We need a floor-mounted six-axis robot arm with a vacuum beam for plants that stack long sheet-steel panels. The buyers run their own lines, usually three shifts, and their own fitters do the repairs, so a dead motor or a torn hose has to come off without taking the arm apart. We plan to build 1,200 a year. The arm must carry 180 kg, gripper included, with its centre up to 300 mm beyond the tool flange, because some buyers will hang heavier tools on it later. I want at least 2.4 m of reach from the swivel axis to the centre of the wrist.

The panels are at least 1.8 m by 400 mm, weigh up to 70 kg and travel flat. Hold them at 1.5 g with a safety factor of two, and set them down within ±0.5 mm at the ends. The arm should swivel at least 160° each way, and the tool should twist at least 180° each way with its vacuum hose on. The three big axes need at least 100°/s and the twist at least 200°/s. The tool flange is ISO 9409-1-125-6-M10, since buyers already own tools for it.

The shops are dusty, with oil mist, so the arm has to be IP54. The control cabinet and pendant are a separate job; they give you 200 V three-phase, 5 kW on average, and the plant gives you air at 6 bar. Fitters move the arm between lines with a fork truck: forks 150 x 60 mm, up to 1.2 m between centres. Keep everything under 1.3 t. The part that stands still must fit on 1.5 x 0.75 m of floor, including whatever the truck lifts it by.

---

**What the load asks of each joint**

180 kg weighs 1,766 N. I choose an upper arm of 1,150 mm and a wrist centre 1,025 mm ahead of the elbow and 300 mm above it, which is 1,068 mm in a straight line. The shoulder stands 325 mm ahead of the swivel axis and leans forward to 76°. Reach is 325 + 1,150 sin 76° + 1,068 = 2,509 mm.

The flange lies 225 mm beyond the wrist centre, so the payload's centre is 525 mm beyond it. The payload then loads the shoulder with 1,766 × 2.71 = 4.8 kN m and the bend axis with 1,766 × 0.525 = 927 N m. The arm's own weight adds at most 4.7 kN m at the shoulder, by estimate.

**Holding up the shoulder**

About 9.5 kN m of standing torque would heat any motor that suits the speed. A counterweight 0.6 m behind the shoulder would need 4,540 / (9.81 × 0.6) = 770 kg to take 4.5 kN m, and the mass limit rules that out.

I use a spring balancer. Two nested springs of together 95 N/mm pull on a pin 160 mm behind the shoulder. With the arm upright the pull of 15 kN passes through the axis and gives no torque. At full lean the rod has come out 141 mm, so the pull is 15 + 0.095 × 141 = 28 kN, and 28.4 × 0.16 gives 4.5 kN m. About 5.0 kN m is left for the drive there. Near 45° of lean the balancer gives only 2.8 kN m, and the drive holds about 5.2 kN m by estimate. The springs are wound in opposite hands, and steps on the piston centre them.

**Motors against joints**

All six joints have bought cycloidal reducers whose own bearings carry the next link. Joint torque is motor torque times ratio, less about a fifth, or a quarter on J6 with its longer gear train.

| Axis | Ratio | Rated / peak, N m | Speed | Motor, rpm |
|---|---|---|---|---|
| J1 swivel | 176 | 3,900 / 9,800 | 125°/s | 3,660 |
| J2 shoulder | 201 | 5,600 / 14,000 | 115°/s | 3,850 |
| J3 elbow | 193 | 4,300 / 10,800 | 125°/s | 4,020 |
| J4 roll | 107.5 | 1,000 / 2,400 | 182°/s | 3,260 |
| J5 bend | 110 | 1,000 / 2,400 | 175°/s | 3,210 |
| J6 twist | 72.5 | 620 / 1,500 | 265°/s | 3,200 |

The motors may run at 4,200 rpm. J3 sets the forearm's length. With the wrist centre level with the elbow axis, a forearm 200 mm longer would load J3 with 1,766 × 1.79 = 3.2 kN m of payload and about 1.2 kN m of forearm and wrist by estimate. That is 4.4 kN m, just over its rating, which it could hold only for a short time. With this forearm J3 holds at most 1,766 × 1.59 + 1,200 = 4.0 kN m. J5 has only 73 N m left for the fork's own weight, and so has J4 when the wrist is bent square. J6 holds the payload up to 620 / 1,766 = 0.35 m off its axis.

**Wrist motors behind the elbow**

Motors at the wrist would save three shafts. But the three weigh 31 kg, and 1.025 m ahead of the elbow they would add 0.31 kN m, and J3 has less than 0.3 to spare. So they sit behind the elbow and drive three concentric shafts through 40:50 spur pairs.

The outer shaft turns the roll reducer at the forearm's front. The other two end in splines and drive nested mitre pairs in a slim neck. A fork straddles the neck, with the bend reducer in its right cheek and three spur gears in its left one, which lead down to the twist reducer. The price is that the wrist axes are coupled, and the controller must correct for it.

Each mesh has 0.08 mm of backlash. At a pitch radius near 26 mm and behind 58:1 that is 0.18 minutes of arc. Five meshes and a spline come to 1.2 minutes, or ±0.12 mm at the end cups, 720 mm out.

**Cables through the swivel, hose outside the wrist**

The harness rises through the hollow J1 reducer inside a guide tube with an acetal liner. Below it lies a slack loop. Between the turret and a clamp in the base the shortest cables are free over about 1 m, so half a turn twists them by about 180° a metre, which is all they are rated for. That leaves no margin, so before release their maker must confirm the life at that twist, or the loop must grow. No motor lead goes further than the elbow.

The vacuum hose can't go through the wrist, because the shafts and mitre gears fill its middle. It arches over the outside, where a fitter can change it. Its loops limit J4 and J6 to ±210°.

**Holding a long panel**

Fourteen 80 mm cups stand in two rows 280 mm apart at 240 mm pitch. They cover 1,520 × 360 mm and stay inside the smallest panel. Each holds 170 N, 2,380 N together. The panel asks 70 × 9.81 × 1.5 × 2 = 2,060 N; twelve such cups would give 2,040 N. Spring plungers with 8 mm of stroke take up uneven stacks. Two slotted aluminium rails of 30 × 60 × 1,600 mm carry the cup brackets, so the cups can be moved.

**Stopping what runs away**

J1 turns ±180°, so a fixed stop would block part of its range. A dog under the turret tips a pawl against either side of a pocket in the base, and the swivel ends at ±183°. Peak torque stresses the pawl to about half its yield. A runaway at full speed and reach brings about 6.1 kJ by estimate. A pawl 50 mm wide would take only 6 kJ, so this one is 54 mm wide and takes 6 × 54 / 50 = 6.5 kJ without the brake's help. The runaway bends it, and it is then renewed. But 6.5 is only 6% above an estimate, so this stop isn't proven: the blow has to be worked out from the finished pieces' weights, and the pawl widened if it falls short.

J2 and J3 meet polyurethane blocks 1° beyond their ranges. The J2 block takes about 2.3 kJ by estimate. The payload alone carries ½ × 180 × (2.0 × 2.71)² = 2.6 kJ at full reach and speed, so the brakes must take the rest. A brake can fail too, so J2's blocks and their lugs must grow until they stop the loaded arm alone, which may cost some range. J3's blocks take 1.1 kJ. The payload alone brings ½ × 180 × (2.2 × 1.59)² = 1.1 kJ, and the forearm's own mass comes on top, so they must grow too. On both joints a safe stop without the brake is missed; the blocks' sizes, the lugs' strength and the range that is left have to be worked out. The wrist has only the controller's limits.

**Castings, gears and plate**

The links are hollow, with bosses on many sides. At 1,200 a year they suit sand casting: patterns stay in use, while welding would mean many small pieces and distortion. The base is grey iron. Turret, lower arm, balancer can, neck, yoke and round cheek are ductile iron. Elbow housing, forearm, gear cheek and its cover are aluminium A356, to keep weight off J2 and J3. Casting asks for draft, openings for the cores and 2.5 to 4 mm of stock on machined faces.

Gears are 16MnCr5, case hardened. Spur teeth are hobbed; the mitres are straight and milled. Honing and lapping after hardening go to a gear shop. Shafts and highly loaded pins are 42CrMo4. The fork brackets, harness tray, base floor and connector plate are laser-cut steel.

Motors, reducers, bearings, seals, buffers, connectors, cups and the ejector are bought.

**Building and repairing it**

Assembly runs from the floor up: harness loop, base and swivel; turret; shoulder and lower arm; balancer, closed in a press; elbow with the outer shaft; forearm and roll reducer; inner shafts; neck, fork and beam.

Every motor comes out with its gear attached: J1's 65 mm pinion through a 78 mm bore, the wrist's 84 mm pinions through 88 mm bores. The J4 and J5 pinions slide back between the teeth of the wheels behind their own, so those wheels must first be turned into line. The brakes are in the motors, so the arm must be propped first. If that is forgotten it falls on the fitter, so J2 and J3 each need a bolt-on locking bar, supplied with the arm and sized for the torque that the brake held. The bar must fit at any angle, since a dead motor can stop the arm anywhere. Where it grips the two links, and how thick it must be, have to be worked out. A label stuck beside the screws of the J2 and J3 motors must say to prop the arm and fit the bar first. One beside the wrist motors must say to rest the gripper on a stand first, or it swings down. Neither label is in the model yet. With the arm upright, a long M12 screw in the balancer's cap takes the spring force off the pins, and the balancer lifts off whole.

**Check against the brief**

- 180 kg at 300 mm: not shown yet. By estimate, with the wrist centre level with the elbow axis, J3 holds 4.0 of its rated 4.3 kN m, and J2 holds 5.2 of 5.6, each about 7% under. J4 and J5 have 73 of 1,000 N m left for the fork. The links must be weighed and these sums redone; a joint that falls short needs a stronger reducer, with a stronger motor or a higher ratio.
- Reach 2.4 m: met, 2,509 mm. J2's larger stops must leave at least 62° of lean, which gives 325 + 1,150 sin 62° + 1,068 = 2,408 mm.
- Swivel 160°, twist 180°: met, 180° and 210°.
- Speeds: met, 115°/s on the slowest big axis and 265°/s in twist.
- Panel grip: met, factor 2.3 at 1.5 g, carried flat.
- ±0.5 mm at the ends: to be tested; the J6 gears use ±0.16 mm at the ends of a 1.8 m panel.
- Tool flange: met, six M10 on a 125 mm circle, with a 160 mm register and an 80 mm recess.
- IP54, 5 kW average and three-shift life: to be tested.
- Air at 6 bar, 200 V three-phase: met; the ejector and the motors are made for them.
- Fork truck: the forks fit, windows 200 × 80 mm, 1,054 mm between centres. A safe lift isn't shown: the brackets' stress has to be worked out, and a pose that keeps the arm's weight between them, 516 mm apart along the forks.
- Floor space: met, 1,290 × 650 mm with the fork brackets.
- Mass 1.3 t: met. The budget is 1,005 kg; I estimate the finished pieces at 1,135 kg, 13% over it.
- Motor and hose changes: missed on J2 and J3, where a change isn't safe enough until the locking bars are worked out. The other motors and the vacuum hose are met, with the gripper on a stand for the wrist motors and, for J4 and J5, the wheels lined up. The air tube in the harness stays open: its clamp is reached only from under the base, so a hatch or another way in has to be worked out.

One more risk is in the foundry. The lower arm's foot flange and crank boss and the elbow housing's upper front corner are thick and may hold shrinkage voids, so the first castings are X-rayed there.

The model that follows still has the small stops on J2 and J3, and no locking bars or labels. I won't release it for production until all three are put right and the open points above are settled.

design.py (build123d, millimetres) builds the pieces and their assembly, and ends with product, the parts list, where each made piece names the folder of its shop programs. Its other words: bodies: what moves as one, the first standing still; joins: how the copies of a body hold; joints: a tree, each at 0 in the pose drawn; stops: copies that meet at the end of a range; loops: pins that close a linkage; couples: gears, screws, belts and cables; followers: pushed along until they touch; springs: their two ends; cables: drawn only; order: each copy with the way it comes from, and how far; show: about six seconds of the product at work; stands: false if it is held, hung or bolted down; mounted: what a wall, door or bench holds; pushed: stays until it is moved on; carries: the load of its use; yearly: how many are made in a year; spec: the ratings, loads, sizes and flows of such a product; drives: what moves each axis; tools: tool points with their payload; tolerances: datums, sizes and fits that matter, by piece. Part 1 of 4:

FILE: design.py
"""Six-axis 180 kg handling robot with a spring balancer and a vacuum beam for panels.

Each link has its own frame: X forward, Y to the robot's left, Z up.
"""
import math
from collections import namedtuple
from functools import cache

from build123d import *


# ---------------------------------------------------------------- axes and pose
J2_OUT, J2_UP, ARM_L, ELBOW_UP, FORE_L, WRIST_L = 325, 650, 1150, 300, 1025, 225
POSE = {"J1": 35, "J2": -14, "J3": -30, "J4": 0, "J5": 74, "J6": -55}
RANGE = {"J1": (-180, 180), "J2": (-60, 76), "J3": (-86, 90), "J4": (-210, 210), "J5": (-125, 125), "J6": (-210, 210)}
BASE_HEADING = -90
# Each axis is mastered with a gauge pin in a reamed hole of both its links (a bridge with two pins on J4 and J6): J3 at J3_MASTER, the others at 0
ZERO_PIN, SMALL_ZERO_PIN, J3_MASTER = 8, 6, -85
J1_ZERO, J2_ZERO, J3_ZERO, J5_ZERO = (-280, 105), 200, 205, 133  # from the axis

# ---------------------------------------------------------------- shop standards
STOCK = 4  # machining stock on large castings
FINE_STOCK = 2.5  # on small ones
DRAFT = 1.5  # degrees on ribs and lugs
LEAD = 0.5  # lead-in chamfer
EDGE_BREAK = 0.3  # off the cut edges that a hand meets; they are drawn square
SEAL_RAMP = 20  # degrees of the lead-in to a lip seal's track, DIN 3760
PLAY = 0.04  # off a pilot or shaft that slides in
SPIGOT_PLAY = 0.1  # off a large spigot
TIGHT = 0.01  # interference of a bearing's seat (k5, N7) and of a dowel (m6)
WARM_TIGHT = 0.03  # of a seat in aluminium that must hold when warm (P7); its bearing has C3 play
PRESS = 0.04  # of a pressed hub or pin
PITCH = {3: 0.5, 4: 0.7, 5: 0.8, 6: 1, 8: 1.25, 10: 1.5, 12: 1.75, 16: 2}
CLEARANCE = {3: 3.4, 4: 4.5, 5: 5.5, 6: 6.6, 8: 9, 10: 11, 12: 13.5, 16: 17.5}
DRILL_POINT = 140
KEY_W, KEY_L, KEY_SUNK, KEY_ROOM = 5, 16, 3, 2.3  # DIN 6885 A 5 x 5 x 16
KEY_SEAT = KEY_W - 0.02  # a shaft's keyway, P9
# DIN 471 circlips: groove, thickness, width, lug height, lug width, gap, plier hole
CIRCLIP = {15: (14.3, 1, 2.2, 3.6, 3.4, 3.3, 1.7), 20: (19, 1.2, 2.6, 4, 4, 3.6, 2), 40: (37.5, 1.75, 4.4, 6, 5, 5.6, 2.5)}
BEARING = {"6004": (20, 42, 12), "6010": (50, 80, 16), "6812": (60, 78, 10), "6902": (15, 28, 7),
           "6903": (17, 30, 7), "6904": (20, 37, 9), "6908": (40, 62, 12), "6910": (50, 72, 12), "SL045010": (50, 80, 40)}
BEARING_KIND = {"6010": "", "6904": "", "6812": "-2RS C3", "SL045010": "-PP, sealed, with grease groove"}  # grease passes through the two open ones; the others are sealed
WASHER = {8: ("DIN 7349", 8.4, 21, 4), 10: ("DIN 7349", 10.5, 25, 4), "10 small": ("ISO 7089", 10.5, 20, 2)}
DOWEL_D, DOWEL_L = 10, 20
DIAMOND_LAND, DIAMOND_WAIST = 2.5, 8  # a diamond pin bears on two lands, and is relieved to its waist between them
CORD, CORD_GROOVE = 3, (4, 2.4)  # O-rings: cord; width and depth of the face groove
BACKLASH = 0.04  # off the thickness of every tooth, so twice that in a mesh
CENTRE = ((0, 0),)


# ---------------------------------------------------------------- sketching and placing
def along_x(y=0, z=0):
    """Axis along X; a sketch on it has the coordinates (y, z)."""
    return Plane((0, y, z), (0, 1, 0), (1, 0, 0))


def along_y(x=0, z=0):
    """Axis along Y; a sketch on it has the coordinates (z, x)."""
    return Plane((x, 0, z), (0, 0, 1), (0, 1, 0))


def along_z(x=0, y=0):
    return Plane((x, y, 0), (1, 0, 0), (0, 0, 1))


X, Y, Z = along_x(), along_y(), along_z()


def side(points):
    """Points (x, z) of a side view, for a sketch on a Y axis."""
    return [(p[1], p[0], *p[2:]) for p in points]


def polar(radius, angles):
    return [(radius * math.cos(math.radians(a)), radius * math.sin(math.radians(a))) for a in angles]


def ring(radius, count):
    """A bolt circle that leaves the first axis free for a dowel."""
    return polar(radius, [(k + 0.5) * 360 / count for k in range(count)])


def corners(u, v, *radius, about=(0, 0)):
    return [(about[0] + a * u, about[1] + b * v, *radius) for a, b in ((1, 1), (-1, 1), (-1, -1), (1, -1))]


def mirrored(half):
    return half + [(-p[0], *p[1:]) for p in reversed(half)]


def at(axis, height=0, points=CENTRE, way=1, spin=0):
    """Places on a face across an axis; their z points out of the face, with the axis (way 1) or against it."""
    return [axis.location * Pos(u, v, height) * Rot(0, 0, spin) * Rot(0 if way > 0 else 180, 0, 0) for u, v in points]


def outline(points, plane=Z):
    """A face through corners (u, v) or rounded corners (u, v, radius)."""
    spots, ends, edges = [Vector(p[0], p[1]) for p in points], [], []
    for k, corner in enumerate(spots):
        if len(points[k]) < 3:
            ends.append([corner])
            continue
        a, b = (spots[k - 1] - corner).normalized(), (spots[(k + 1) % len(spots)] - corner).normalized()
        half, radius = math.acos(a.dot(b)) / 2, points[k][2]
        crown = corner + (a + b).normalized() * (radius / math.sin(half) - radius)
        ends.append([corner + a * (radius / math.tan(half)), crown, corner + b * (radius / math.tan(half))])
    for k, end in enumerate(ends):
        if (ends[k - 1][-1] - end[0]).length > 1e-6:
            edges.append(Edge.make_line(ends[k - 1][-1], end[0]))
        if len(end) == 3:
            edges.append(Edge.make_three_point_arc(*end))
    return plane * Face(Wire(edges))


def turn(profile, axis=Z, mode=Mode.ADD):
    """Revolves a profile of (radius, height) about an axis."""
    sketch = outline(profile, Plane(axis.origin, axis.x_dir, -axis.y_dir))
    return revolve(sketch, Axis(axis.origin, axis.z_dir), mode=mode)


def disc(d, low, high, axis=Z, mode=Mode.ADD, bore=0):
    return turn([(bore / 2, low), (d / 2, low), (d / 2, high), (bore / 2, high)], axis, mode)


def boss(d, root, top, axis=Z, mode=Mode.ADD):
    """A cast boss of diameter d at its top, with 3 degrees of draft."""
    return turn([(0, root), (d / 2 + abs(top - root) * math.tan(math.radians(3)), root), (d / 2, top), (0, top)], axis, mode)


def slab(points, axis, start, end, edge=0, draft=0, both=False, mode=Mode.ADD):
    """Extrudes an outline from start to end, with draft, and rounds the far edge or both."""
    way = axis.z_dir * math.copysign(1, end - start)
    sketch = outline(points, axis.offset(start))
    sketch = sketch if sketch.normal_at().dot(way) > 0 else outline(points[::-1], axis.offset(start))
    solid = extrude(sketch, abs(end - start), taper=draft, mode=Mode.PRIVATE).solid()
    if edge:
        faces = solid.faces().sort_by(Axis((0, 0, 0), way))
        solid = solid.fillet(edge, [*faces[-1].edges(), *(faces[0].edges() if both else ())])
    return add(solid, mode=mode)


def rib(points, back, front, root, way=1, edge=6):
    """A cast rib between two X planes, with the outline (y, z); it thins by its draft from the height root, upward (way 1) or downward."""
    solid = slab(points, X, back, front, mode=Mode.PRIVATE).solid()
    solid = solid.draft(solid.faces().filter_by(Axis.X), Plane((0, 0, root), z_dir=(0, 0, way)), DRAFT)
    return add(solid.fillet(edge, solid.faces().filter_by(lambda flank: abs(flank.normal_at().X) > 0.9).edges()))


def blend(part, radius):
    """Fillets the crease that the last feature left."""
    fillet(part.edges(Select.NEW), radius)


# ---------------------------------------------------------------- machined features
# A cut lies under its places (depth) and clears what stands over them (above).
# A casting's HOLES are drilled in a jig first; it is bolted down through them for its CUTS.
Cut = namedtuple("Cut", "kind places d depth above inner pitch", defaults=(0, 0, 0, 0))


def skim(places, length, width, above=STOCK):
    return Cut("skim", places, (length, width), 0, above)


def face(places, d, cored=0, above=STOCK):
    return Cut("face", places, d, 0, above, cored)


def spigot(places, d, spigot_d, height):
    return Cut("spigot", places, d, 0, height, spigot_d)


def seat(places, d, depth, cored=0):
    """A fitting bore with a lead-in."""
    return Cut("seat", places, d, depth, 0, cored)


def groove(places, d):
    """A milled face groove for an O-ring of mean diameter d."""
    return Cut("groove", places, d + CORD_GROOVE[0], CORD_GROOVE[1], 0, d - CORD_GROOVE[0])


def spot(places, d, above):
    """A counterbore or spot face, down to the places."""
    return Cut("spot", places, d, 0, above)


def drill(places, d, depth, above=0):
    return Cut("drill", places, d, depth, above)


def ream(places, d=DOWEL_D, depth=DOWEL_L / 2 + 1):
    return Cut("ream", places, d, depth)


def tap(places, d, depth, pitch=0):
    return Cut("tap", places, d, depth, 0, 0, pitch or PITCH[d])


def zero_hole(places, depth, d=ZERO_PIN):
    return ream(places, d, depth)


def grease_port(places, wall):
    return [spot(places, 16, STOCK), tap(places, 10, 10, 1), drill(places, 6, wall)]


def core_hole(cut):
    """Diameter and depth of the drilled hole under a tap or reamer."""
    if cut.kind == "tap":
        return round((cut.d - cut.pitch) * 20) / 20, cut.depth + 3 * cut.pitch
    return (cut.d - 0.3, cut.depth + 1) if cut.kind == "ream" else (cut.d, cut.depth)


def point_length(d):
    return d / 2 / math.tan(math.radians(DRILL_POINT / 2))


def cutter(cut):
    """The room that a cut takes away."""
    top = cut.above + 0.5
    with BuildPart() as room:
        if cut.kind == "skim":
            slab(corners(cut.d[0] / 2, cut.d[1] / 2), Z, 0, top)
        elif cut.kind in ("face", "spot"):
            disc(cut.d, 0, top)
        elif cut.kind == "groove":
            disc(cut.d, -cut.depth, top, bore=cut.inner)
        elif cut.kind == "spigot":
            r = cut.inner / 2
            turn([(r, 0), (cut.d / 2, 0), (cut.d / 2, top), (r - LEAD - 0.5, top), (r, cut.above - LEAD)])
        elif cut.kind == "seat":
            r = cut.d / 2
            turn([(0, -cut.depth), (r, -cut.depth), (r, -LEAD), (r + LEAD + 0.2, 0.2), (0, 0.2)])
        else:
            d, depth = core_hole(cut)
            mouth = [] if cut.kind == "drill" else [(d / 2, -cut.depth), (cut.d / 2, -cut.depth)]
            turn([(0, -depth - point_length(d)), (d / 2, -depth), *mouth, (cut.d / 2, top), (0, top)])
    return room.part.solid()


def machine(cuts):
    if cuts:
        add([place * tool for cut, tool in zip(cuts, map(cutter, cuts)) for place in cut.places], mode=Mode.SUBTRACT)


def casting(skin, cores, cuts):
    """A casting as it leaves the mill: its outside, less its cores, less its machined features."""
    with BuildPart() as part:
        add(skin)
        if cores:
            add(cores, mode=Mode.SUBTRACT, clean=False)
        machine(cuts)
    return part.part


# A turned piece: from start, steps of (diameter, to height) outside and inside; grooves (outside) and reliefs (inside) are (diameter, from, to).
# At the heights in ramps a step rises as a cone that a seal's lip can climb.
Round = namedtuple("Round", "start outside inside grooves reliefs ramps", defaults=((), (), (), ()))


def contour(start, steps, way, ramps=()):
    """(radius, height) along steps, outside (way 1) or inside (way -1), with every standing edge chamfered."""
    points, low = [], start
    for k, (d, high) in enumerate(steps):
        for other, z, toward in ((k - 1, low, 1), (k + 1, high, -1)):
            stands = d and (not 0 <= other < len(steps) or way * (d - steps[other][0]) > 2 * LEAD)
            if stands and z in ramps:
                points.append((d / 2, z + toward * (d - steps[other][0]) / 2 / math.tan(math.radians(SEAL_RAMP))))
            else:
                points += [(d / 2 - way * LEAD, z), (d / 2, z + toward * LEAD)][::toward] if stands else [(d / 2, z)]
        low = high
    return points


def lathe(shape):
    inside = shape.inside or [(0, shape.outside[-1][1])]
    turn(contour(shape.start, shape.outside, 1, shape.ramps) + contour(shape.start, inside, -1)[::-1])
    for d, low, high in shape.grooves:
        disc(next(step for step, to in shape.outside if to > low) + 0.2, low, high, mode=Mode.SUBTRACT, bore=d)
    for relief in shape.reliefs:
        disc(*relief, mode=Mode.SUBTRACT)


def turned(shape, cuts=()):
    with BuildPart() as part:
        lathe(shape)
        machine(cuts)
    return part.part


def clip_groove(d, face_at, way=1):
    groove, thick = CIRCLIP[d][:2]
    return groove, *sorted((face_at, face_at + way * (thick + 0.1)))


def key_seat(d, middle):
    """A round-ended keyway on the +X side of a shaft."""
    slab(corners(KEY_SEAT / 2, KEY_L / 2, KEY_SEAT / 2, about=(0, middle)), X, d / 2 - KEY_SUNK, d / 2 + 1, mode=Mode.SUBTRACT)


def hub_keyway(shape, width=KEY_W, room=KEY_ROOM):
    """A keyway broached through a hub's narrowest bore, on its +X side."""
    reach = min(d for d, _ in shape.inside) / 2 + room
    slab(corners(reach / 2, width / 2, about=(reach / 2, 0)), Z, shape.start - 20, shape.outside[-1][1], mode=Mode.SUBTRACT)


# ---------------------------------------------------------------- gear teeth
Spur = namedtuple("Spur", "module teeth low high")
MITRE_MODULE, MITRE_FACE, MITRE_TIP, MITRE_ROOT = 3.5, 9, 0.9, 1.4


def tip(gear):
    return gear.module * (gear.teeth + 2)


def half_gap(module, teeth, radius):
    """Half the angle between two 20 degree involute teeth at a radius."""
    angle = math.radians(20)
    there = math.acos(min(1, module * teeth / 2 * math.cos(angle) / radius))
    return (math.pi / 2 + BACKLASH / module) / teeth + math.tan(there) - there - math.tan(angle) + angle


def spur_teeth(gear):
    module, pitch_r = gear.module, gear.module * gear.teeth / 2
    radii = [pitch_r + module * k for k in (-1.25, -0.9, -0.5, 0, 0.5, 1.1)]
    angles = [half_gap(module, gear.teeth, r) for r in radii]
    flank = [Vector(r * math.cos(a), r * math.sin(a), gear.low) for r, a in zip(radii, angles)]
    flank[0] -= Vector(0, 0.1 * module)  # root fillet
    other = [Vector(p.X, -p.Y, p.Z) for p in flank]
    lines = [(flank[-1], other[-1]), (other[1], other[0]), (other[0], flank[0]), (flank[0], flank[1])]
    gap = Face(Wire([Edge.make_spline(flank[1:]), Edge.make_spline(other[1:]), *(Edge.make_line(*line) for line in lines)]))
    gap = extrude(gap, gear.high - gear.low, dir=(0, 0, 1), mode=Mode.PRIVATE)
    with PolarLocations(0, gear.teeth, start_angle=180 / gear.teeth):
        add(gap, mode=Mode.SUBTRACT)


def spline_outline(gear):
    """The broached bore that slides on a shaft's hobbed spline, with half the backlash of a gear pair."""
    flank = [(r, 180 / gear.teeth - math.degrees(half_gap(gear.module, gear.teeth, r) - BACKLASH / 2 / r))
             for r in (gear.module * (gear.teeth / 2 + k) for k in (-1, -0.35, 0.4, 1.15))]
    tooth = [(r, -angle) for r, angle in flank] + flank[::-1]
    return [polar(r, [k * 360 / gear.teeth + angle])[0] for k in range(gear.teeth) for r, angle in tooth]


def meshed(spin, teeth, toward, mate_teeth):
    """How far a gear is turned to mesh with one that is turned by spin and sees it in the direction toward."""
    return toward + 180 - (180 - (toward - spin) * teeth) / mate_teeth


def mitre_point(teeth, height):
    """(radius, distance from the apex) on a mitre gear's back cone, so many modules over the pitch circle."""
    r, step = MITRE_MODULE * teeth / 2, MITRE_MODULE * height / math.sqrt(2)
    return r + step, r - step


def mitre_toe(teeth):
    return 1 - MITRE_FACE / (MITRE_MODULE * teeth / math.sqrt(2))


def mitre_head(teeth):
    """The blank's corners: toe root, toe tip, heel tip, heel root."""
    heel = [mitre_point(teeth, MITRE_TIP), mitre_point(teeth, -MITRE_ROOT)]
    return [(r * mitre_toe(teeth), z * mitre_toe(teeth)) for r, z in heel[::-1]] + heel


def mitre_gap(teeth):
    """Flank, round root and flank of the gap on +X, at the heel; the gap tapers to the apex."""
    r, flank = MITRE_MODULE * teeth / 2, []
    for height in (1.15, 0.7, 0.3, 0, -0.3, -0.6, -0.9):
        radius, z = mitre_point(teeth, height)
        angle = half_gap(MITRE_MODULE, teeth * math.sqrt(2), radius * math.sqrt(2)) * math.sqrt(2)
        point = Vector(radius * math.cos(angle), radius * math.sin(angle), z)
        flank.append(point * (2 * r / (point.X + point.Z)))
    other = [Vector(p.X, -p.Y, p.Z) for p in reversed(flank)]
    floor = (flank[-1] + other[0]) / 2 + Vector(-1, 0, 1).normalized() * flank[-1].Y
    return [Edge.make_spline(flank), Edge.make_three_point_arc(flank[-1], floor, other[0]), Edge.make_spline(other)]


def mitre_blank(teeth, shape):
    """Outer and inner profile, both from the toe's tip."""
    head, hub = mitre_head(teeth), contour(shape.start, shape.outside, 1)[2:]
    inside = contour(head[0][1], shape.inside or [(0, hub[-1][1])], -1)
    return [*head[1:], (head[-1][0], shape.start), (shape.outside[0][0] / 2, shape.start), *hub], [head[1], head[0], *inside]


def mitre_gear(teeth, shape):
    """A straight mitre gear with its apex at the origin, on the hub or shank that shape describes."""
    outer, inner = mitre_blank(teeth, shape)
    turn(outer + inner[:0:-1])
    for d, low, high in shape.grooves:
        disc(d + 6, low, high, mode=Mode.SUBTRACT, bore=d)
    for relief in shape.reliefs:
        disc(*relief, mode=Mode.SUBTRACT)
    edges = mitre_gap(teeth)
    section = Wire([*edges, Edge.make_line(edges[-1] @ 1, edges[0] @ 0)])
    ends = [scale(section, s, about=(0, 0, 0), mode=Mode.PRIVATE).wire() for s in (mitre_toe(teeth) - 0.03, 1.03)]
    with PolarLocations(0, teeth, start_angle=180 / teeth):
        add(Solid.make_loft(ends, ruled=True), mode=Mode.SUBTRACT)


# ---------------------------------------------------------------- servo motors (bought)
# z = 0 is the mounting face; the shaft points to -z and the sockets to +X.
Plug = namedtuple("Plug", "d grip length knee outlet amps")  # an angled one turns at knee, and ends at outlet
M23, M40, M58 = Plug(23, 14, 42, 30, 30, 30), Plug(40, 23, 72, 48, 55, 75), Plug(58, 32, 80, 48, 65, 150)
Motor = namedtuple("Motor", "name rating kilos plug side flange pilot bolts screw shaft collar reach key key_room stator brake length")
MAIN = Motor("Main", "4.4 kW, 28.4 N m, 71 N m peak", (12.5, 5.5, 4, 0.8), M58, 180, 20, 114.3, ring(100, 4), 12, 35, 7, 60, 10, 3.3, 165, 215, 260)
LARGE = MAIN._replace(name="Shoulder", rating="5.5 kW, 35 N m, 88 N m peak", kilos=(16, 7, 4, 0.8), stator=195, brake=245, length=290)
SMALL = Motor("Wrist", "1.8 kW, 11.5 N m, 29 N m peak", (5.2, 2.4, 2, 0.6), M40, 130, 13, 110, ring(72.5, 4), 8, 22, 8, 58, 6, 2.8, 115, 155, 195)
PILOT_H, SOCKET_H, ENCODER_D, END_WASHER_T = 4, 14, 100, 5


def cord_groove(d, height, way):
    """A face groove for an O-ring of mean diameter d, sunk from height along way."""
    disc(d + CORD_GROOVE[0], height, height + way * CORD_GROOVE[1], mode=Mode.SUBTRACT, bore=d - CORD_GROOVE[0])


def sockets(m):
    """Roots (x, z) and plugs of the power and the encoder socket."""
    return [(m.side / 2 + 4, m.stator - m.plug.d / 2 - 8, m.plug), (ENCODER_D / 2 + 4, (m.brake + m.length) / 2, M23)]


def socket(x, z, plug):
    r = plug.d / 2
    slab(corners(r + 3.5, r + 3.5, 3, about=(0, z)), X, x - 12, x)
    disc(plug.d, x, x + SOCKET_H, along_x(0, z))
    disc(plug.d - 6, x + 2, x + SOCKET_H, along_x(0, z), Mode.SUBTRACT)
    slab(corners(1.2, 2, about=(0, z + r - 3.5)), X, x + 2, x + SOCKET_H, mode=Mode.SUBTRACT)  # keyway for the plug


def motor_section(m):
    half = m.side / 2 - 2
    flat = 2 * m.bolts[0][0] - 1.3 * m.screw - half
    return mirrored([(flat, -half, 6), (half, -flat, 6), (half, flat, 6), (flat, half, 6)])


def make_motor_stator(m):
    with BuildPart() as part:
        slab(corners(m.side / 2, m.side / 2, 14), Z, 0, m.flange)
        slab(motor_section(m), Z, m.flange, m.stator, edge=2)
        lathe(Round(0.5 - PILOT_H, [(m.pilot - PLAY, 1)]))
        socket(*sockets(m)[0])
        disc(m.shaft + 8.2, -PILOT_H, m.stator, mode=Mode.SUBTRACT)
        disc(m.side / 2 + 2, m.flange + 9, m.stator - 14, mode=Mode.SUBTRACT)  # the stator's bore
        cord_groove(m.pilot + 10, 0, 1)
        machine([drill(at(Z, m.flange, m.bolts), CLEARANCE[m.screw], m.flange)])
    return part.part


def rotor_cuts(m):
    return [tap(at(Z, -m.reach, way=-1), 8, 24)]


def make_motor_rotor(m):
    with BuildPart() as part:
        lathe(Round(-m.reach, [(m.shaft - PLAY / 4, -m.collar), (m.shaft + 8, m.flange + 10), (m.side / 2, m.stator - 15),
                               (m.shaft + 8, m.stator + 8), (m.side * 0.6, m.stator + 14), (12, m.brake + 14), (50, m.brake + 17)]))
        key = corners(m.key / 2, (m.reach - m.collar) / 2 - 3, m.key / 2, about=(0, -(m.reach + m.collar) / 2))
        slab(key, X, 6, m.shaft / 2 + m.key_room - 0.3)
        machine(rotor_cuts(m))
    return part.part


def make_motor_brake(m):
    with BuildPart() as part:
        slab(motor_section(m), Z, m.stator, m.brake, edge=5)
        disc(m.side * 0.6 + 2, m.stator, m.stator + 14.3, mode=Mode.SUBTRACT)
        disc(14, m.stator, m.brake, mode=Mode.SUBTRACT)
    return part.part


def make_motor_encoder(m):
    with BuildPart() as part:
        turn([(28, m.brake), (ENCODER_D / 2, m.brake), (ENCODER_D / 2 - 2, m.length, 8), (0, m.length), (0, m.brake + 19), (28, m.brake + 19)])
        socket(*sockets(m)[1])
    return part.part


def make_motor_plug(plug):
    r, grip, top = plug.d / 2, plug.grip, plug.length
    with BuildPart() as part:
        turn([(r, 2), (grip, 2), (grip, 18), (grip - 2, 20), (grip - 2, top - 10), (grip - 6, top), (0, top), (0, 4), (r - 3.2, 4), (r - 3.2, SOCKET_H), (r, SOCKET_H)])
        slab(corners(1, 1.5, about=(0, r - 3.5)), Z, 4, SOCKET_H)
    return part.part


def make_angled_plug(plug):
    with BuildPart() as part:
        add(make_motor_plug(plug))
        turn([(0, 0), (plug.grip - 4, 0), (plug.grip - 4, plug.outlet - 8), (plug.grip - 6, plug.outlet), (0, plug.outlet)], along_y(0, plug.knee))
    return part.part


def motor_seat(axis, height, m, way=1, cored=0):
    return [seat(at(axis, height, way=way), m.pilot, PILOT_H, cored), tap(at(axis, height, m.bolts, way), m.screw, m.screw + 6)]


# ---------------------------------------------------------------- cycloidal reducers (bought)
# z = 0 is the carrier's output face, and z runs into the unit. The case bears on its link at seat.
Reducer = namedtuple("Reducer", "face_d body_d flange_d spigot_d gap flange seat spigot length pilot bore "
                                "out_bolts out_screw out_dowel case_bolts case_screw ratio")
NECK_BOLTS = polar(64, [way * a for way in (1, -1) for a in (11, 34, 60, 120, 169)])
HUB_BOLTS = polar(56, [90 + way * a for way in (1, -1) for a in range(42, 107, 16)])
R1 = Reducer(392, 410, 472, 380, 10, 30, 65, 100, 103, 304, 137, polar(175, [30, 43, 137, 150, *range(-162, -17, 18)]), 16, polar(175, [-81]), ring(220, 16), 12, 37)
R2 = Reducer(280, 362, 370, 290, 8, 14, 60, 100, 120, 100, 32, ring(92, 16), 16, [(64, 0)], ring(168, 16), 12, 201)
R3 = Reducer(224, 270, 326, 250, 7, 30, 55, 85, 103, 80, 32, ring(78, 16), 12, [(56, 0)], ring(149, 16), 12, 193)
R4 = Reducer(156, 161, 196, 160, 6, 14, 28, 85, 90, 100, 42, NECK_BOLTS, 10, [(0, 64)], ring(89, 12), 8, 86)
R5 = Reducer(140, 186, 240, 190, 6, 28, 42, 64, 58, 80, 27, HUB_BOLTS, 8, [(0, -56)], ring(109, 16), 8, 88)
R6 = Reducer(132, 148, 148, 70, 4, 47, 59, 63, 44, 40, 27, ring(49, 8), 8, [(-49, 0)], corners(71, 45), 10, 58)
CARRIER_PILOT_H, STUB_D, INPUT_D = 4, 14, 50
INPUT_SHOULDER = {R2.ratio: 85, R3.ratio: 68, R5.ratio: 8, R6.ratio: 47}  # where the input bears along the axis
TWIST_PLATE = (82, 76)  # half sizes of the twist reducer's rectangular flange
SWIVEL_INPUT = Round(-25, [(136, 95)], [(100, 95)])
CENTRE_GEAR_BOLTS = ring(59, 6)
ROLL_INPUT = Round(40, [(68, 44), (60, 105)], [(40, 64), (48, 105)])
MAIN_INPUT_L = 125
TWIST_PLUG, ROLL_NIPPLE = at(X, 1 - R6.body_d / 2, [(0, 28)], -1), at(Z, R4.flange, [(0, -89)], -1)


def mirror_v(points):
    """A pattern as the unit sees it that faces the other way."""
    return [(u, -v) for u, v in points]


def carrier_profile(r, play=0.0):
    front, back = r.face_d / 2 - 5 + play, min(r.spigot_d, r.face_d) / 2 - 16 + play
    return [(front, r.gap - 1), (front, 20 - play), (front + 3, 20 - play), (front + 3, 38 + play), (back, 38 + play), (back, r.length + play)]


def case_cuts(r):
    if r is R2:
        return [tap(at(Z, r.seat, r.case_bolts), r.case_screw, 26)]
    outlet = [spot(TWIST_PLUG, 16, 1), tap(TWIST_PLUG, 10, 10, 1)] if r is R6 else [tap(ROLL_NIPPLE, 8, 7, 1)] if r is R4 else []
    return [drill(at(Z, r.seat, r.case_bolts), CLEARANCE[r.case_screw], r.seat - r.flange), *outlet]


def carrier_cuts(r):
    seen = (lambda points: points) if r in (R2, R3, R6) else mirror_v
    return [tap(at(Z, 0, seen(r.out_bolts), -1), r.out_screw, r.out_screw + 11), ream(at(Z, 0, seen(r.out_dowel), -1), depth=DOWEL_L / 2)]


def collar_groove(r):
    disc(38.2, INPUT_SHOULDER[r.ratio] - 0.05, INPUT_SHOULDER[r.ratio] + 4.05, mode=Mode.SUBTRACT)


def make_reducer_case(r):
    with BuildPart() as part:
        if r is R6:
            lathe(Round(r.gap, [(r.body_d, r.seat - 1), (r.spigot_d - SPIGOT_PLAY, r.spigot)]))
            slab(corners(*TWIST_PLATE, 16), Z, r.seat, r.flange, edge=2)
            collar_groove(r)
        else:
            lathe(Round(r.gap, [(r.body_d, r.flange), (r.flange_d, r.seat), (r.spigot_d - SPIGOT_PLAY, r.spigot)]))
        turn([(0, r.gap - 1), *carrier_profile(r, 0.05), (13.1, r.length + 0.05), (13.1, 200), (0, 200)], mode=Mode.SUBTRACT)
        cord_groove(r.spigot_d + 4.5, r.seat, -1)
        machine(case_cuts(r))
    return part.part


def make_reducer_carrier(r):
    with BuildPart() as part:
        turn([(0, 0), (r.face_d / 2, 0), (r.face_d / 2, r.gap - 1), *carrier_profile(r), (0, r.length)])
        if r in (R4, R5):
            machine([seat(at(Z, way=-1), r.pilot, CARRIER_PILOT_H)])
            disc(r.pilot - 12, 0, CARRIER_PILOT_H + 1, mode=Mode.SUBTRACT)
        else:
            lathe(Round(-CARRIER_PILOT_H, [(r.pilot - (SPIGOT_PLAY if r is R1 else PLAY), 1)]))
        disc(r.bore, 1 if r is R6 else -CARRIER_PILOT_H, r.length, mode=Mode.SUBTRACT)
        if r in (R2, R3):
            disc(INPUT_D + 4, INPUT_SHOULDER[r.ratio] - 0.1, r.length, mode=Mode.SUBTRACT)
        if r is R5:
            collar_groove(r)
        if r is R4:
            for d, high in ROLL_INPUT.outside:
                disc(d + 0.2, ROLL_INPUT.start - 0.05, high + 0.05, mode=Mode.SUBTRACT)
        machine(carrier_cuts(r))
    return part.part


SWIVEL_INPUT_CUTS = [tap(at(Z, SWIVEL_INPUT.start, CENTRE_GEAR_BOLTS, -1), 8, 16)]


def make_swivel_input():
    return turned(SWIVEL_INPUT, SWIVEL_INPUT_CUTS)


def make_main_input():
    """The input gear of the J2 and J3 reducers, bored for its draw bolt, and measured from the motor's face."""
    with BuildPart() as part:
        lathe(Round(-MAIN_INPUT_L, [(30, -MAIN.reach - 7), (INPUT_D, -MAIN.collar)], [(CLEARANCE[8], -MAIN.reach - 1), (MAIN.shaft, -MAIN.collar)]))
        reach = MAIN.shaft / 2 + MAIN.key_room
        slab(corners(reach / 2, MAIN.key / 2, about=(reach / 2, 0)), Z, -MAIN.reach, -MAIN.collar, mode=Mode.SUBTRACT)
    return part.part


def make_roll_input():
    with BuildPart() as part:
        lathe(ROLL_INPUT)
        hub_keyway(Round(85, ROLL_INPUT.outside, ROLL_INPUT.inside[1:]))
    return part.part


def make_stub_input(length, fit):
    """The input shaft of the J5 and J6 reducers: a keyed stub on a shoulder at z = 0."""
    with BuildPart() as part:
        lathe(Round(-length, [(26, -8), (38, -4), (26, 0), (STUB_D + fit, 20)]))
        slab(corners(KEY_W / 2, KEY_L / 2, KEY_W / 2, about=(0, 10)), X, 0, STUB_D / 2 + KEY_W - KEY_SUNK)
    return part.part


# ---------------------------------------------------------------- base
BASE_X, BASE_Y, BASE_PLATE, BASE_TOP, BASE_DECK, BASE_ROOF, SOLE = 375, 325, 22, 190, 135, 118, 195
BOX_BACK, BOX_MID, BOX_TOP, PANEL_T = -382, 103, 207, 6
ANCHORS = corners(245, 285) + corners(335, 160)  # eight M20 anchors
FEET, FOOT_SEAT, FOOT_HOLES, BRACKET_T = corners(325, 258), 28, [(0, -36), (0, 36)], 15
PANEL_BOLTS = [(y, BOX_MID + z) for y in (-110, 0, 110) for z in (-90, 90)]
TUBE_BOLTS, TUBE_D, TUBE_FLANGE = ring(54, 4), 90, 8
FLOOR_D, FLOOR_T, FLOOR_SEAT, FLOOR_BOLTS = 492, 3, 10, ring(237, 6)
DRAIN_OUT, DRAIN_FOOT, DRAIN_SEAT = 250, 30, 244
BASE_DRAIN = at(Y, DRAIN_SEAT, [(BASE_DECK + 10, 0)])  # the plug seats on a milled flat of its boss
# The harness's slack loop in the cable room: height, radius, bend under the guide tube, and the clamp at its end
LOOP_Z, LOOP_R, LOOP_BEND, LOOP_CLAMP, LOOP_PAD = 58, 184, 80, (0, 140), 102
CLAMP_BOLTS = [(0, -48), (0, 48)]
# J1's end stop: a cushioned dog under the turret tips an upright pawl against either flank of its pocket, 3 degrees beyond each end of the range.
# The drive's peak torque stresses the pawl to 350 MPa, under half its yield. A runaway at full speed and reach (6.1 kJ) bends it over the pocket's lip,
# which can take 6.5 kJ without the brake; J1 stands by 200 degrees, and the pawl is renewed.
DOG_R, DOG_AT, DOG_D, DOG_LOW, DOG_SLEEVE = 274, 45, 50, BOX_TOP + 3, (66, 43)
PAWL_W, PAWL_T, PAWL_EDGE, PAWL_HEEL, PAWL_L, PAWL_PIVOT, PAWL_LIP, PAWL_PIN = 54, 35, 2, 20, 205, 46, 112, (20, 100)
PAWL_SHIM = (PAWL_PIN[0] + 0.2, 28, 2)  # one on each side, picked to suit the cast pocket and stuck on with grease
PAWL_BOSS = (200, 334, 78)  # from and to what radius, and half width
PAWL_SIDE, DOG_SIDE = Z.rotated((0, 0, DOG_AT + 180)), Z.rotated((0, 0, DOG_AT))
PAWL_AXIS = Plane(PAWL_SIDE.location * along_x(0, PAWL_PIVOT).location)
DOG_EDGE = (DOG_R * math.sin(math.radians(3)) + DOG_SLEEVE[0] / 2, DOG_LOW - PAWL_PIVOT)  # from the pivot, at the stop
PAWL_SWING = math.degrees(math.atan2(*DOG_EDGE) + math.asin(PAWL_T / 2 / math.hypot(*DOG_EDGE)))
BASE_CUTS = [
    skim(at(Z, 0, mirrored([((SOLE + BASE_X + 10) / 2, 0)]), -1), BASE_X + 20 - SOLE, 2 * BASE_Y + 10),
    face(at(Z, BASE_TOP), 490, 360), seat(at(Z, BASE_TOP), R1.spigot_d, 38, 366),
    face(at(Z, BASE_DECK), 132, 76), seat(at(Z, BASE_DECK), TUBE_D, 22, 78),
    skim(at(Z, FOOT_SEAT, FEET), 96, 124), skim(at(Z, BASE_DECK, [(0, DRAIN_SEAT + 12)]), 60, 24, 28),
    face(at(Z, FLOOR_SEAT, way=-1), FLOOR_D + 4, 440), tap(at(Z, FLOOR_SEAT, FLOOR_BOLTS, -1), 6, 15),
    skim(at(Z, BOX_TOP, [(BOX_BACK + 62, 0)]), 140, 270), zero_hole(at(Z, BOX_TOP, [J1_ZERO]), 12),
    tap(at(Z, BASE_TOP, R1.case_bolts), 12, 24), tap(at(Z, BASE_DECK, TUBE_BOLTS), 6, 10),
    tap(at(Z, 0, [(x, y + v) for x, y in FEET for _, v in FOOT_HOLES], -1), 16, FOOT_SEAT + 9),
    drill(at(Z, 0, ANCHORS, -1), 22, BASE_PLATE + 4)]
BASE_HOLES = [drill(at(Z, BASE_PLATE, corners(125, 285)), 8, BASE_PLATE + 1),
              ream(at(Z, BASE_PLATE, [(170, -282), (170, 282)]), 12, BASE_PLATE + 1), tap(at(X, BOX_BACK, PANEL_BOLTS, -1), 6, 14),
              ream(at(PAWL_AXIS, PAWL_BOSS[1]), PAWL_PIN[0], PAWL_PIN[1] + 10), tap(at(along_z(*LOOP_CLAMP), LOOP_PAD, CLAMP_BOLTS, -1), 8, 19)]
DRAIN_HOLES = [tap(BASE_DRAIN, 10, 10, 1), drill(BASE_DRAIN, 6, 70)]


@cache
def base_skin():
    with BuildPart() as part:
        waist = [(110, -BASE_Y + 22, 80), (175, -BASE_Y, 60), (BASE_X, -BASE_Y, 25), (BASE_X, BASE_Y, 25), (175, BASE_Y, 60), (110, BASE_Y - 22, 80)]
        slab(mirrored(waist), Z, -STOCK, BASE_PLATE, edge=5, draft=3)
        turn([(0, 10), (292, 10), (286, 40, 8), (241, 43, 18), (237, BASE_TOP + STOCK), (0, BASE_TOP + STOCK)])
        blend(part, 8)
        slab(corners(50, 118, 12, about=(-235, 0)), Z, 10, 150, edge=6, draft=1.5)  # cable way
        blend(part, 6)
        slab(corners(70, 134, 12, about=(BOX_BACK + 56, 0)), Z, -STOCK, BOX_TOP + STOCK, draft=1.5)  # connector box
        blend(part, 4)
        slab(corners(18, 16, 6, about=(0, DRAIN_OUT - 16)), Z, DRAIN_FOOT, BASE_DECK + 28, edge=4, draft=1.5)  # drain boss
        inner, outer, half = PAWL_BOSS
        slab([(inner, -half), (outer, -half, 30), (outer, half, 30), (inner, half)], PAWL_SIDE, 10, PAWL_LIP, edge=4, draft=DRAFT)
        blend(part, 2)
        lean = math.radians(PAWL_SWING)
        pocket = [(z, PAWL_T / 2 / math.cos(lean) + (z - PAWL_PIVOT) * math.tan(lean)) for z in (PAWL_PIVOT + 26, PAWL_LIP + 8)]
        loft([outline(corners(PAWL_W / 2 + 1.5 + z * math.tan(math.radians(DRAFT)), wide, 3, about=(DOG_R, 0)), PAWL_SIDE.offset(z))
              for z, wide in [(18, pocket[0][1] - 2), *pocket]], ruled=True, mode=Mode.SUBTRACT)
        slab(corners(200, 220), X, BOX_BACK, BOX_BACK - 20, mode=Mode.SUBTRACT)
        for foot in FEET:
            slab(corners(42, 56, 12, about=foot), Z, 10, FOOT_SEAT + STOCK, draft=3)
            blend(part, 8)
        for anchor in ANCHORS:
            boss(42, 10, BASE_PLATE + 3, along_z(*anchor))
            blend(part, 2)
    return part.part


@cache
def base_cores():
    with BuildPart() as part:
        turn([(0, -40), (249, -40), (252, -STOCK), (251, FLOOR_SEAT - STOCK), (225, FLOOR_SEAT - STOCK), (221, BASE_ROOF, 25),
              (41, BASE_ROOF), (41, BASE_DECK + 3), (184, BASE_DECK + 3, 8),
              (186, BASE_TOP + STOCK + 1), (184, BASE_TOP + 30), (0, BASE_TOP + 30)])
        slab(corners(106, 80, 14, about=(0, BOX_MID)), X, BOX_BACK - 40, -275, edge=10)
        for end in (3, -30):
            slab(corners(SOLE, BASE_Y + 30), Z, -STOCK, end, draft=3)  # relief between the two soles
        slab(corners(94, 43, 14, about=(0, 71)), X, -290, -150)  # cable way
        slab(corners(20, 61, 8, about=LOOP_CLAMP), Z, BASE_ROOF + 1, LOOP_PAD, draft=3, mode=Mode.SUBTRACT)  # pad for the harness's clamp
    return part.part


def make_base():
    return casting(base_skin(), base_cores(), BASE_CUTS + BASE_HOLES + DRAIN_HOLES)


TUBE_BORE, TUBE_TOP = 82, 184
TUBE_CORD_AT = -6  # an O-ring keeps J1's grease out of the cable room
GUIDE_TUBE = Round(-12, [(TUBE_D - PLAY, 0), (124, TUBE_FLANGE), (TUBE_D, TUBE_TOP - 1), (TUBE_D - 5, TUBE_TOP)], [(TUBE_BORE, TUBE_TOP)],
                   [(TUBE_D - 2 * CORD_GROOVE[1], TUBE_CORD_AT - CORD_GROOVE[0] / 2, TUBE_CORD_AT + CORD_GROOVE[0] / 2)], ramps=[TUBE_TOP - 1])
# The harness slides on an acetal liner, whose rounded mouth stands below the tube and the casting
LINER = Round(BASE_ROOF - BASE_DECK - 3, [(TUBE_BORE + 2 * PRESS, TUBE_TOP), (TUBE_BORE + 4, TUBE_TOP + 2)], [(76, TUBE_TOP + 2)])
LINER_MOUTH = 2
GUIDE_TUBE_CUTS = [drill(at(Z, 0, TUBE_BOLTS, -1), CLEARANCE[6], TUBE_FLANGE + 1)]


def make_guide_tube():
    return turned(GUIDE_TUBE, GUIDE_TUBE_CUTS)


def make_tube_liner():
    r = LINER.inside[0][0] / 2
    with BuildPart() as part:
        turn([*contour(LINER.start, LINER.outside, 1), *contour(LINER.start, LINER.inside, -1)[:1:-1], (r, LINER.start, LINER_MOUTH)])
    return part.part


def plate(points, thickness, holes=(), windows=()):
    """A flat blank; holes are (diameter, points)."""
    with BuildPart() as part:
        with BuildSketch():
            add(outline(points))
            for window in windows:
                add(outline(window), mode=Mode.SUBTRACT)
            for d, spots in holes:
                with Locations(*spots):
                    Circle(d / 2, mode=Mode.SUBTRACT)
        extrude(amount=thickness)
    return part.part


def make_base_floor():
    return plate(corners(FLOOR_D / 2, FLOOR_D / 2, FLOOR_D / 2), FLOOR_T, [(CLEARANCE[6], FLOOR_BOLTS)])


PAWL_HOLES = [drill(at(X, PAWL_W / 2), PAWL_PIN[0] + 0.25, PAWL_W + 1)]


def make_stop_pawl():
    with BuildPart() as part:
        slab(corners(PAWL_W / 2, PAWL_T / 2, PAWL_EDGE), Z, -PAWL_HEEL, PAWL_L)
        machine(PAWL_HOLES)
    return part.part


def make_fork_foot():
    return plate(corners(40, 56, 10), BRACKET_T, [(CLEARANCE[16], FOOT_HOLES)])


BRACKET_HOLES = [drill(at(Z, BRACKET_T, [(20, 20), (250, 76)]), 8, BRACKET_T + 1)]  # hold it on the mill


def bracket_blank():
    """A window for a truck's fork, and a lifting eye."""
    points = [(-35, 0), (70, 0, 30), (320, 75, 12), (320, 195, 12), (262, 195, 10), (250, 255, 32), (180, 255, 32), (168, 195, 10),
              (80, 195, 12), (70, 50, 25), (-35, 35, 10)]
    return plate(points, BRACKET_T, [(40, [(215, 219)]), (30, [(125, 58)])], [corners(100, 40, 8, about=(202, 137))])


def make_fork_bracket():
    with BuildPart() as part:
        add(bracket_blank())
        machine(BRACKET_HOLES)
    return part.part


# Heavy-duty connectors: size 24B, holes 130 x 32 and window 112 x 35; size 10B, holes 83 x 32 and window 60 x 35
Heavy = namedtuple("Heavy", "bolts window spots")  # half sizes
POWER_SOCKET, SIGNAL_SOCKET = Heavy((65, 16), (56, 17.5), [(-46, v) for v in (58, 0, -58)]), Heavy((16, 41.5), (17.5, 30), [(80, 42)])
HEAVY_FLANGE, HEAVY_BACK = 4.5, 18
AIR_AT, EARTH_AT, BOARD_AT, BOARD_HOLES, STANDOFF_L = (41, 30), (41, 64), (61, -42), corners(36, 24), 10
PANEL_CUTS = [tap(at(Z, PANEL_T, [bolt for size in (POWER_SOCKET, SIGNAL_SOCKET) for p in size.spots for bolt in corners(*size.bolts, about=p)]), 4, PANEL_T + 2),
              tap(at(Z, PANEL_T, [EARTH_AT]), 6, PANEL_T + 2.5),
              tap(at(Z, PANEL_T, [(BOARD_AT[0] + a, BOARD_AT[1] + b) for a, b in BOARD_HOLES]), 3, PANEL_T + 2)]


def connector_plate_blank():
    return plate(corners(124, 99, 8), PANEL_T, [(CLEARANCE[6], [(y, z - BOX_MID) for y, z in PANEL_BOLTS]), (16.5, [AIR_AT])],
                 [corners(*size.window, 3, about=p) for size in (POWER_SOCKET, SIGNAL_SOCKET) for p in size.spots])


def make_connector_plate():
    with BuildPart() as part:
        add(connector_plate_blank())
        machine(PANEL_CUTS)
    return part.part


BOARD_SIZE, BOARD_T, BACKUP_PLUG = (82, 58), 1.6, (-22, -18, 9)


def make_battery_board():
    return plate(corners(BOARD_SIZE[0] / 2, BOARD_SIZE[1] / 2), BOARD_T, [(3.2, BOARD_HOLES), (2.6, [(23.2, 3), (-23.2, 15)])])  # screws, and the cell holder's pegs


STANDOFF_CUTS = [tap(at(Z, STANDOFF_L), 3, 6)]


def make_standoff():
    with BuildPart() as part:
        slab(ring(3.1, 6), Z, 0, STANDOFF_L)
        disc(3, -PANEL_T, 0)
        machine(STANDOFF_CUTS)
    return part.part


def make_base_connector(size):
    u, v = size.window
    with BuildPart() as part:
        slab(corners(size.bolts[0] + 5, size.bolts[1] + 5, 4), Z, 0, HEAVY_FLANGE)
        slab(corners(u + 3, v + 3, 5), Z, HEAVY_FLANGE, 28, edge=1)
        slab(corners(u - 1, v - 1, 3), Z, 0, -HEAVY_BACK)
        slab(corners(u - 0.5, v - 0.5, 3), Z, 16, 28, mode=Mode.SUBTRACT)
        for way in (1, -1):
            disc(6, -24, 24, along_y(way * (u - 15), 11) if u > v else along_x(way * (v - 15), 11))  # latch pins
        machine([drill(at(Z, HEAVY_FLANGE, corners(*size.bolts)), CLEARANCE[4], HEAVY_FLANGE)])
    return part.part


def make_air_inlet():
    with BuildPart() as part:
        slab(ring(11, 6), Z, 0, 7)
        lathe(Round(-20, [(14, -16), (16, 20)]))
        disc(8, -20, 20, mode=Mode.SUBTRACT)
    return part.part


# ---------------------------------------------------------------- end stops of J2 and J3
# A lug on the lower arm meets a polyurethane block OVERRUN degrees beyond each end of the range. The drive's peak torque presses it with
# 9 MPa (J2) or 12 MPa (J3); squeezed by 45 % it has taken 2.3 kJ at 200 kN (J2) or 1.1 kJ at 125 kN (J3), which the lugs bear without yielding.
Stop = namedtuple("Stop", "axis radii length y width height lug")  # radii of the buffers at the range's two ends; lug is the half width of the arm's
J2_STOP, J3_STOP = Stop("J2", (330, 242), 100, -43, 66, 70, 64), Stop("J3", (210, 210), 80, -205, 52, 54, 28)
OVERRUN, BUFFER_PLATE, J2_FARTHEST_BACK = 1, 6, -66  # the last with its buffer squeezed


def stop_lines(stop, pivot):
    """The arm's frame as it meets each buffer, and on which side of it that buffer lies."""
    return [(pivot * Rot(0, end + way * OVERRUN, 0), way) for end, way in zip(RANGE[stop.axis], (-1, 1))]


def buffer_seats(stop, pivot):
    return [line * Pos(way * (stop.lug + stop.height), stop.y, stop.radii[way > 0]) * Rot(0, -way * 90, 0) * Rot(DRAFT, 0, 0)
            for line, way in stop_lines(stop, pivot)]


def buffer_bolts(stop, seats=(Location(),), height=0):
    return [where * bolt for where in seats for bolt in at(Z, height, mirrored([(stop.length / 4, 0)]))]


def buffer_lug(stop, line, way, root, depths):
    """The cast lug under a buffer, from the face y = root; depths are its thickness at the near and at the far end."""
    tip, near, far = stop.y - stop.width / 2 - 2, stop.radii[way > 0] - stop.length / 2 - 3, stop.radii[way > 0] + stop.length / 2 + 5
    top = stop.lug + stop.height - (root - stop.y) * math.tan(math.radians(DRAFT))
    points = [(near, top, 6), (far, top, 6), (far, top + depths[1], 12), (near, top + depths[0], 12)]
    slab([(along, way * across, r) for along, across, r in points], Plane(line * Y.location), root, tip, edge=3, draft=DRAFT)


def make_buffer_plate(stop):
    return plate(corners(stop.length / 2, stop.width / 2, 5), BUFFER_PLATE, [(CLEARANCE[8], buffer_bolts(stop))])


def make_buffer(stop):
    with BuildPart() as part:
        slab(corners(stop.length / 2, stop.width / 2, 5), Z, BUFFER_PLATE, stop.height, edge=4)
        machine([spot(buffer_bolts(stop, height=BUFFER_PLATE), 14, stop.height)])
    return part.part


# ---------------------------------------------------------------- turret
TURRET_LOW, GEAR_ROOF, DECK, J1_MOTOR_Z = BASE_TOP + R1.seat, 303, 325, 345
CENTRE_TEETH, SWIVEL_TEETH = Spur(2.5, 114, 0, 20), Spur(2.5, 24, 46, 68)
J1_MOTOR_Y = CENTRE_TEETH.module * (CENTRE_TEETH.teeth + SWIVEL_TEETH.teeth) / 2
J1_MOTOR, SHOULDER = along_z(0, J1_MOTOR_Y), along_y(J2_OUT, J2_UP)
J2_FACE, J2_MOTOR_Y, J2_HEADS = -70, 82, 38
J2_SEAT, WALL = J2_FACE + R2.seat, (2, 24)
TRUNNION_X, BALANCER_Y, CAN_HALF, EAR_T = -315, -200, 156, 62
EAR_GAP, SIDE_PLAY = 8, 0.2  # the ears stay as cast inside; the shoulders of the two pins locate the can
TRUNNION, PIN_BOLTS, PIN_FLANGE, TRUNNION_D, ARM_PIN_D = along_y(TRUNNION_X, J2_UP), ring(34, 4), 10, 40, 50
EARS = [(BALANCER_Y + way * (CAN_HALF + EAR_GAP), BALANCER_Y + way * (CAN_HALF + EAR_GAP + EAR_T), way) for way in (1, -1)]
J2_PIVOT, DECK_R, DECK_CREST, RIGHT_EAR = Pos(J2_OUT, 0, J2_UP), 320, DECK - 5, (EARS[1][0] - 34, EARS[1][0] - 2)
EAR_TOE, CRADLE_TOP = 40, 460  # the right ear stands wide and on deep ribs, so that both trunnion pins stay in line under the balancer's pull
TURRET_CLAMP = (60, -255)
TRANSIT_D, TRANSIT_TOP, DOG_SUNK = 100, DECK + 18, 58
MOTOR_SEAL, TUBE_SEAL = (INPUT_D, 72, 8), (TUBE_D, 110, 12)
TURRET_PLUGS = at(Z, DECK - 1, [(-60, -110), (60, -110)]) + at(SHOULDER, J2_MOTOR_Y - 1, [(-106, 0), (106, 0)])

TURRET_CUTS = [
    face(at(Z, TURRET_LOW, way=-1), 470, 280), seat(at(Z, TURRET_LOW, way=-1), R1.pilot, CARRIER_PILOT_H + 1, 290),
    face(at(Z, GEAR_ROOF, way=-1), 140, 80), seat(at(Z, GEAR_ROOF, way=-1), TUBE_SEAL[1], TUBE_SEAL[2], 88),
    seat(at(Z, GEAR_ROOF + TUBE_SEAL[2], way=-1), TRANSIT_D, TRANSIT_TOP - GEAR_ROOF - TUBE_SEAL[2] + 1, 88),
    ream(at(Z, TURRET_LOW, R1.out_dowel, -1)), zero_hole(at(Z, GEAR_ROOF, [J1_ZERO], -1), DECK - GEAR_ROOF + 2),
    face(at(DOG_SIDE, TURRET_LOW, [(DOG_R - 10, 0)], -1), 120), seat(at(DOG_SIDE, TURRET_LOW, [(DOG_R, 0)], -1), DOG_D, DOG_SUNK),
    skim(at(Z, DECK + 1, [(0, DECK_R + 9)], -1), 116, 24, DECK - GEAR_ROOF + 2),  # a flat where the gate was
    zero_hole(at(SHOULDER, 51, [(J2_ZERO, 0)]), 60),
    spot(at(Z, DECK - 15, R1.out_bolts), 26, 22), drill(at(Z, DECK - 15, R1.out_bolts), CLEARANCE[16], DECK - 14 - TURRET_LOW),
    skim(at(J1_MOTOR, J1_MOTOR_Z), 192, 192), *motor_seat(J1_MOTOR, J1_MOTOR_Z, MAIN, cored=60),
    face(at(J1_MOTOR, TURRET_LOW + 14), 78, 60, J1_MOTOR_Z - PILOT_H - TURRET_LOW - 14),
    skim(at(Z, DECK + 4, [TURRET_CLAMP]), 146, 60), tap(at(along_z(*TURRET_CLAMP), DECK + 4, side(CLAMP_BOLTS)), 8, 17),
    face(at(SHOULDER, J2_SEAT, way=-1), 384, 270), seat(at(SHOULDER, J2_SEAT, way=-1), R2.spigot_d, R2.spigot - R2.seat + 1, 276),
    face(at(SHOULDER, J2_MOTOR_Y), 248, 50), *motor_seat(SHOULDER, J2_MOTOR_Y, MAIN, cored=50),
    seat(at(SHOULDER, J2_MOTOR_Y - PILOT_H), MOTOR_SEAL[1], 12, 50),
    spot(at(SHOULDER, J2_HEADS, R2.case_bolts), 20, 30), drill(at(SHOULDER, J2_HEADS, R2.case_bolts), CLEARANCE[12], J2_HEADS - J2_SEAT + 1),
    *[cut for inner, outer, way in EARS for cut in (
        face(at(TRUNNION, outer, way=way), 100), seat(at(TRUNNION, outer, way=way), ARM_PIN_D, EAR_T + 1),
        tap(at(TRUNNION, outer, PIN_BOLTS, way), 8, 18))],
    *grease_port(TURRET_PLUGS, 30)]
TURRET_HOLES = [tap(at(Z, DECK, polar(298, [30, *range(60, 136, 15), -60, -30, -15])), 8, 26),  # hold the casting down on the mill
                drill(at(Y, WALL[1], side([(x, z) for x in (-65, -25, 60) for z in (490, 535)] + [(-110, 570), (-205, 690)])), 9, 24),
                tap(buffer_bolts(J2_STOP, buffer_seats(J2_STOP, J2_PIVOT)), 8, 22)]


@cache
def turret_skin():
    with BuildPart() as part:
        low = TURRET_LOW - STOCK
        turn([(0, low), (204, low), (208, GEAR_ROOF, 16), (DECK_R - 1, GEAR_ROOF, 5), (DECK_R, DECK, 5), (0, DECK)])
        slab(side([(-255, 312), (-255, 480, 120), (-385, 610, 60), (-365, 718, 55), (90, 748, 160), (215, 835), (440, 520), (290, 400, 90), (290, 312)]),
             Y, *WALL, edge=6, both=True)
        blend(part, 8)
        turn([(0, J2_SEAT - STOCK), (186, J2_SEAT - STOCK), (188, -6), (220, -6, 6), (220, 50, 4), (152, 52, 5), (148, 84, 6), (138, 88, 4),
              (135, 135, 4), (127, 135, 3), (125, J2_MOTOR_Y + STOCK), (0, J2_MOTOR_Y + STOCK)], SHOULDER)  # shoulder disc and motor collar
        blend(part, 10)
        slab(side([(200, 692), (-165, 692, 45), (-165, 315), (-145, 315), (-145, 672, 25), (200, 672)]), Y, 10, 62, edge=6, draft=2)  # rib over the J1 motor
        blend(part, 2)
        slab(side([(112, 312), (112, 480, 80), (190, 600), (470, 540), (302, 392, 90), (302, 312)]), Y, -9, 44, edge=6, both=True)  # pedestal
        blend(part, 4)
        rib([(0, 315), (175, 315), (174, 335, 10), (44, 466), (0, 466)], 206, 240, DECK)  # its gussets
        blend(part, 2)
        rib([(10, 315), (10, 450), (-196, 335, 10), (-197, 315)], 206, 240, DECK)
        blend(part, 10)
        right = RIGHT_EAR[0]
        slab([(-262, 0), (-262, right - 8, 20), (EAR_TOE + 15, right - 8, 20), (EAR_TOE + 75, -270), (-150, -150)], Z, DECK - 1, GEAR_ROOF + 3, edge=4, draft=DRAFT, both=True)
        blend(part, 8)
        rib([(-160, 315), (-160, 262), (-250, 262, 60), (right + 1, 284, 12), (right, 315)], EAR_TOE - 65, EAR_TOE - 5, GEAR_ROOF, -1)  # rib under the ear's toe
        blend(part, 5)
        slab(side([(-255, 312), (-255, 480, 120), (-385, 610, 60), (-365, 718, 55), (-265, 718, 55), (EAR_TOE, 335, 12), (EAR_TOE, 312)]),
             Y, *RIGHT_EAR, edge=6, both=True)  # right ear
        blend(part, 10)
        rib([(10, 312), (10, CRADLE_TOP + 50), (-90, CRADLE_TOP, 80), (-310, CRADLE_TOP, 80), (right + 16, CRADLE_TOP + 50), (right + 16, 312)], -238, -216, DECK)  # cradle
        blend(part, 10)
        for inner, outer, way in EARS:
            turn([(0, inner), (42, inner), (50, inner + way * 20), (50, outer - way * 8), (47, outer + way * STOCK), (0, outer + way * STOCK)], TRUNNION)
        slab(corners(94, 94, 16, about=(0, J1_MOTOR_Y)), Z, 315, J1_MOTOR_Z + STOCK, draft=2)
        blend(part, 10)
        boss(98, 310, low, J1_MOTOR)
        blend(part, 10)
        slab(corners(64, 20, 10, about=TURRET_CLAMP), Z, 315, DECK + 4 + STOCK, draft=3)
        blend(part, 8)
        slab([(190, -50), (DOG_R + 44, -50, 44), (DOG_R + 44, 50, 44), (190, 50)], DOG_SIDE, 310, low, draft=2)  # carries the stop dog
        boss(TRANSIT_D + 20, 315, TRANSIT_TOP)
        turn([(54, 13), (63, 13), (62, 29, 3), (55, 29, 3)], TRUNNION)  # ridge round the left pin
        slab(side([(-75, TRANSIT_TOP, 10), (75, TRANSIT_TOP, 10), (70, 470, 60), (-70, 470, 60)]), Y, -30, 50, mode=Mode.SUBTRACT)  # the harness's arch
        for angle in (146, 163):  # two windows in the deck, narrowest at its crest
            loft([outline(corners(28 + flare, 30 + flare, 14 + flare, about=(262, 0)), Z.rotated((0, 0, angle)).offset(z))
                  for z, flare in ((DECK_CREST - 20, 1), (DECK_CREST, 0), (DECK_CREST + 20, 1))], ruled=True, mode=Mode.SUBTRACT)
        rear, front = stop_lines(J2_STOP, J2_PIVOT)
        slab([(164, 80), (215, 118, 30), (304, 124, 14), (304, 182, 20), (200, 227, 60), (36, 205)], Plane(front[0] * Y.location), -4, 44, edge=6, both=True)  # carries the front lug
        blend(part, 5)
        slab(side([(-122, 726, 12), (140, 743), (140, 560), (-122, 560, 80)]), Y, 4, -5, edge=2, draft=5)  # pad under the rear lug
        for line in (rear, front):
            buffer_lug(J2_STOP, *line, 12, (85, 40))
            blend(part, 4)
        turn([(206, 44), (218, 44), (217, 57, 3), (209, 57, 3)], SHOULDER)  # rim of the shoulder disc
    return part.part


@cache
def turret_cores():
    with BuildPart() as part:
        turn([(0, 205), (147, 205), (149, TURRET_LOW - STOCK), (149, GEAR_ROOF, 3), (72, GEAR_ROOF), (68, GEAR_ROOF - 3), (47, GEAR_ROOF - 3),
              (47, TRANSIT_TOP + 10), (0, TRANSIT_TOP + 10)])  # gear case
        boss(62, TURRET_LOW + 7, J1_MOTOR_Z + 20, J1_MOTOR)
        turn([(0, -40), (141, -40), (141, 27), (129, 27), (127, 54, 3), (48, 54), (42, 62), (28, 62), (28, 120), (0, 120)], SHOULDER)
    return part.part


def make_turret():
    return casting(turret_skin(), turret_cores(), TURRET_CUTS + TURRET_HOLES)


STOP_DOG = Round(DOG_LOW, [(DOG_D + PRESS, TURRET_LOW + DOG_SUNK)])


def make_stop_dog():
    return turned(STOP_DOG)


CENTRE_GEAR = Round(0, [(tip(CENTRE_TEETH), CENTRE_TEETH.high)], [(136.04, 3), (100, 11), (240, CENTRE_TEETH.high)])
CENTRE_GEAR_CUTS = [drill(at(Z, 11, CENTRE_GEAR_BOLTS), CLEARANCE[8], 9)]


def make_centre_gear():
    with BuildPart() as part:
        lathe(CENTRE_GEAR)
        machine(CENTRE_GEAR_CUTS)
        spur_teeth(CENTRE_TEETH)
    return part.part


def pinion_blank(gear, m):
    """A motor's pinion, measured from the motor's face."""
    steps = [(m.shaft + 15, gear.low), (tip(gear), gear.high)] + [(m.shaft + 15, m.reach + 2)] * (gear.high < m.reach)
    return Round(m.collar, steps, [(m.shaft, steps[-1][1])])


def pinion(gear, m):
    with BuildPart() as part:
        lathe(pinion_blank(gear, m))
        spur_teeth(gear)
        hub_keyway(pinion_blank(gear, m), m.key, m.key_room)
    return part.part


def make_j1_pinion():
    return pinion(SWIVEL_TEETH, MAIN)
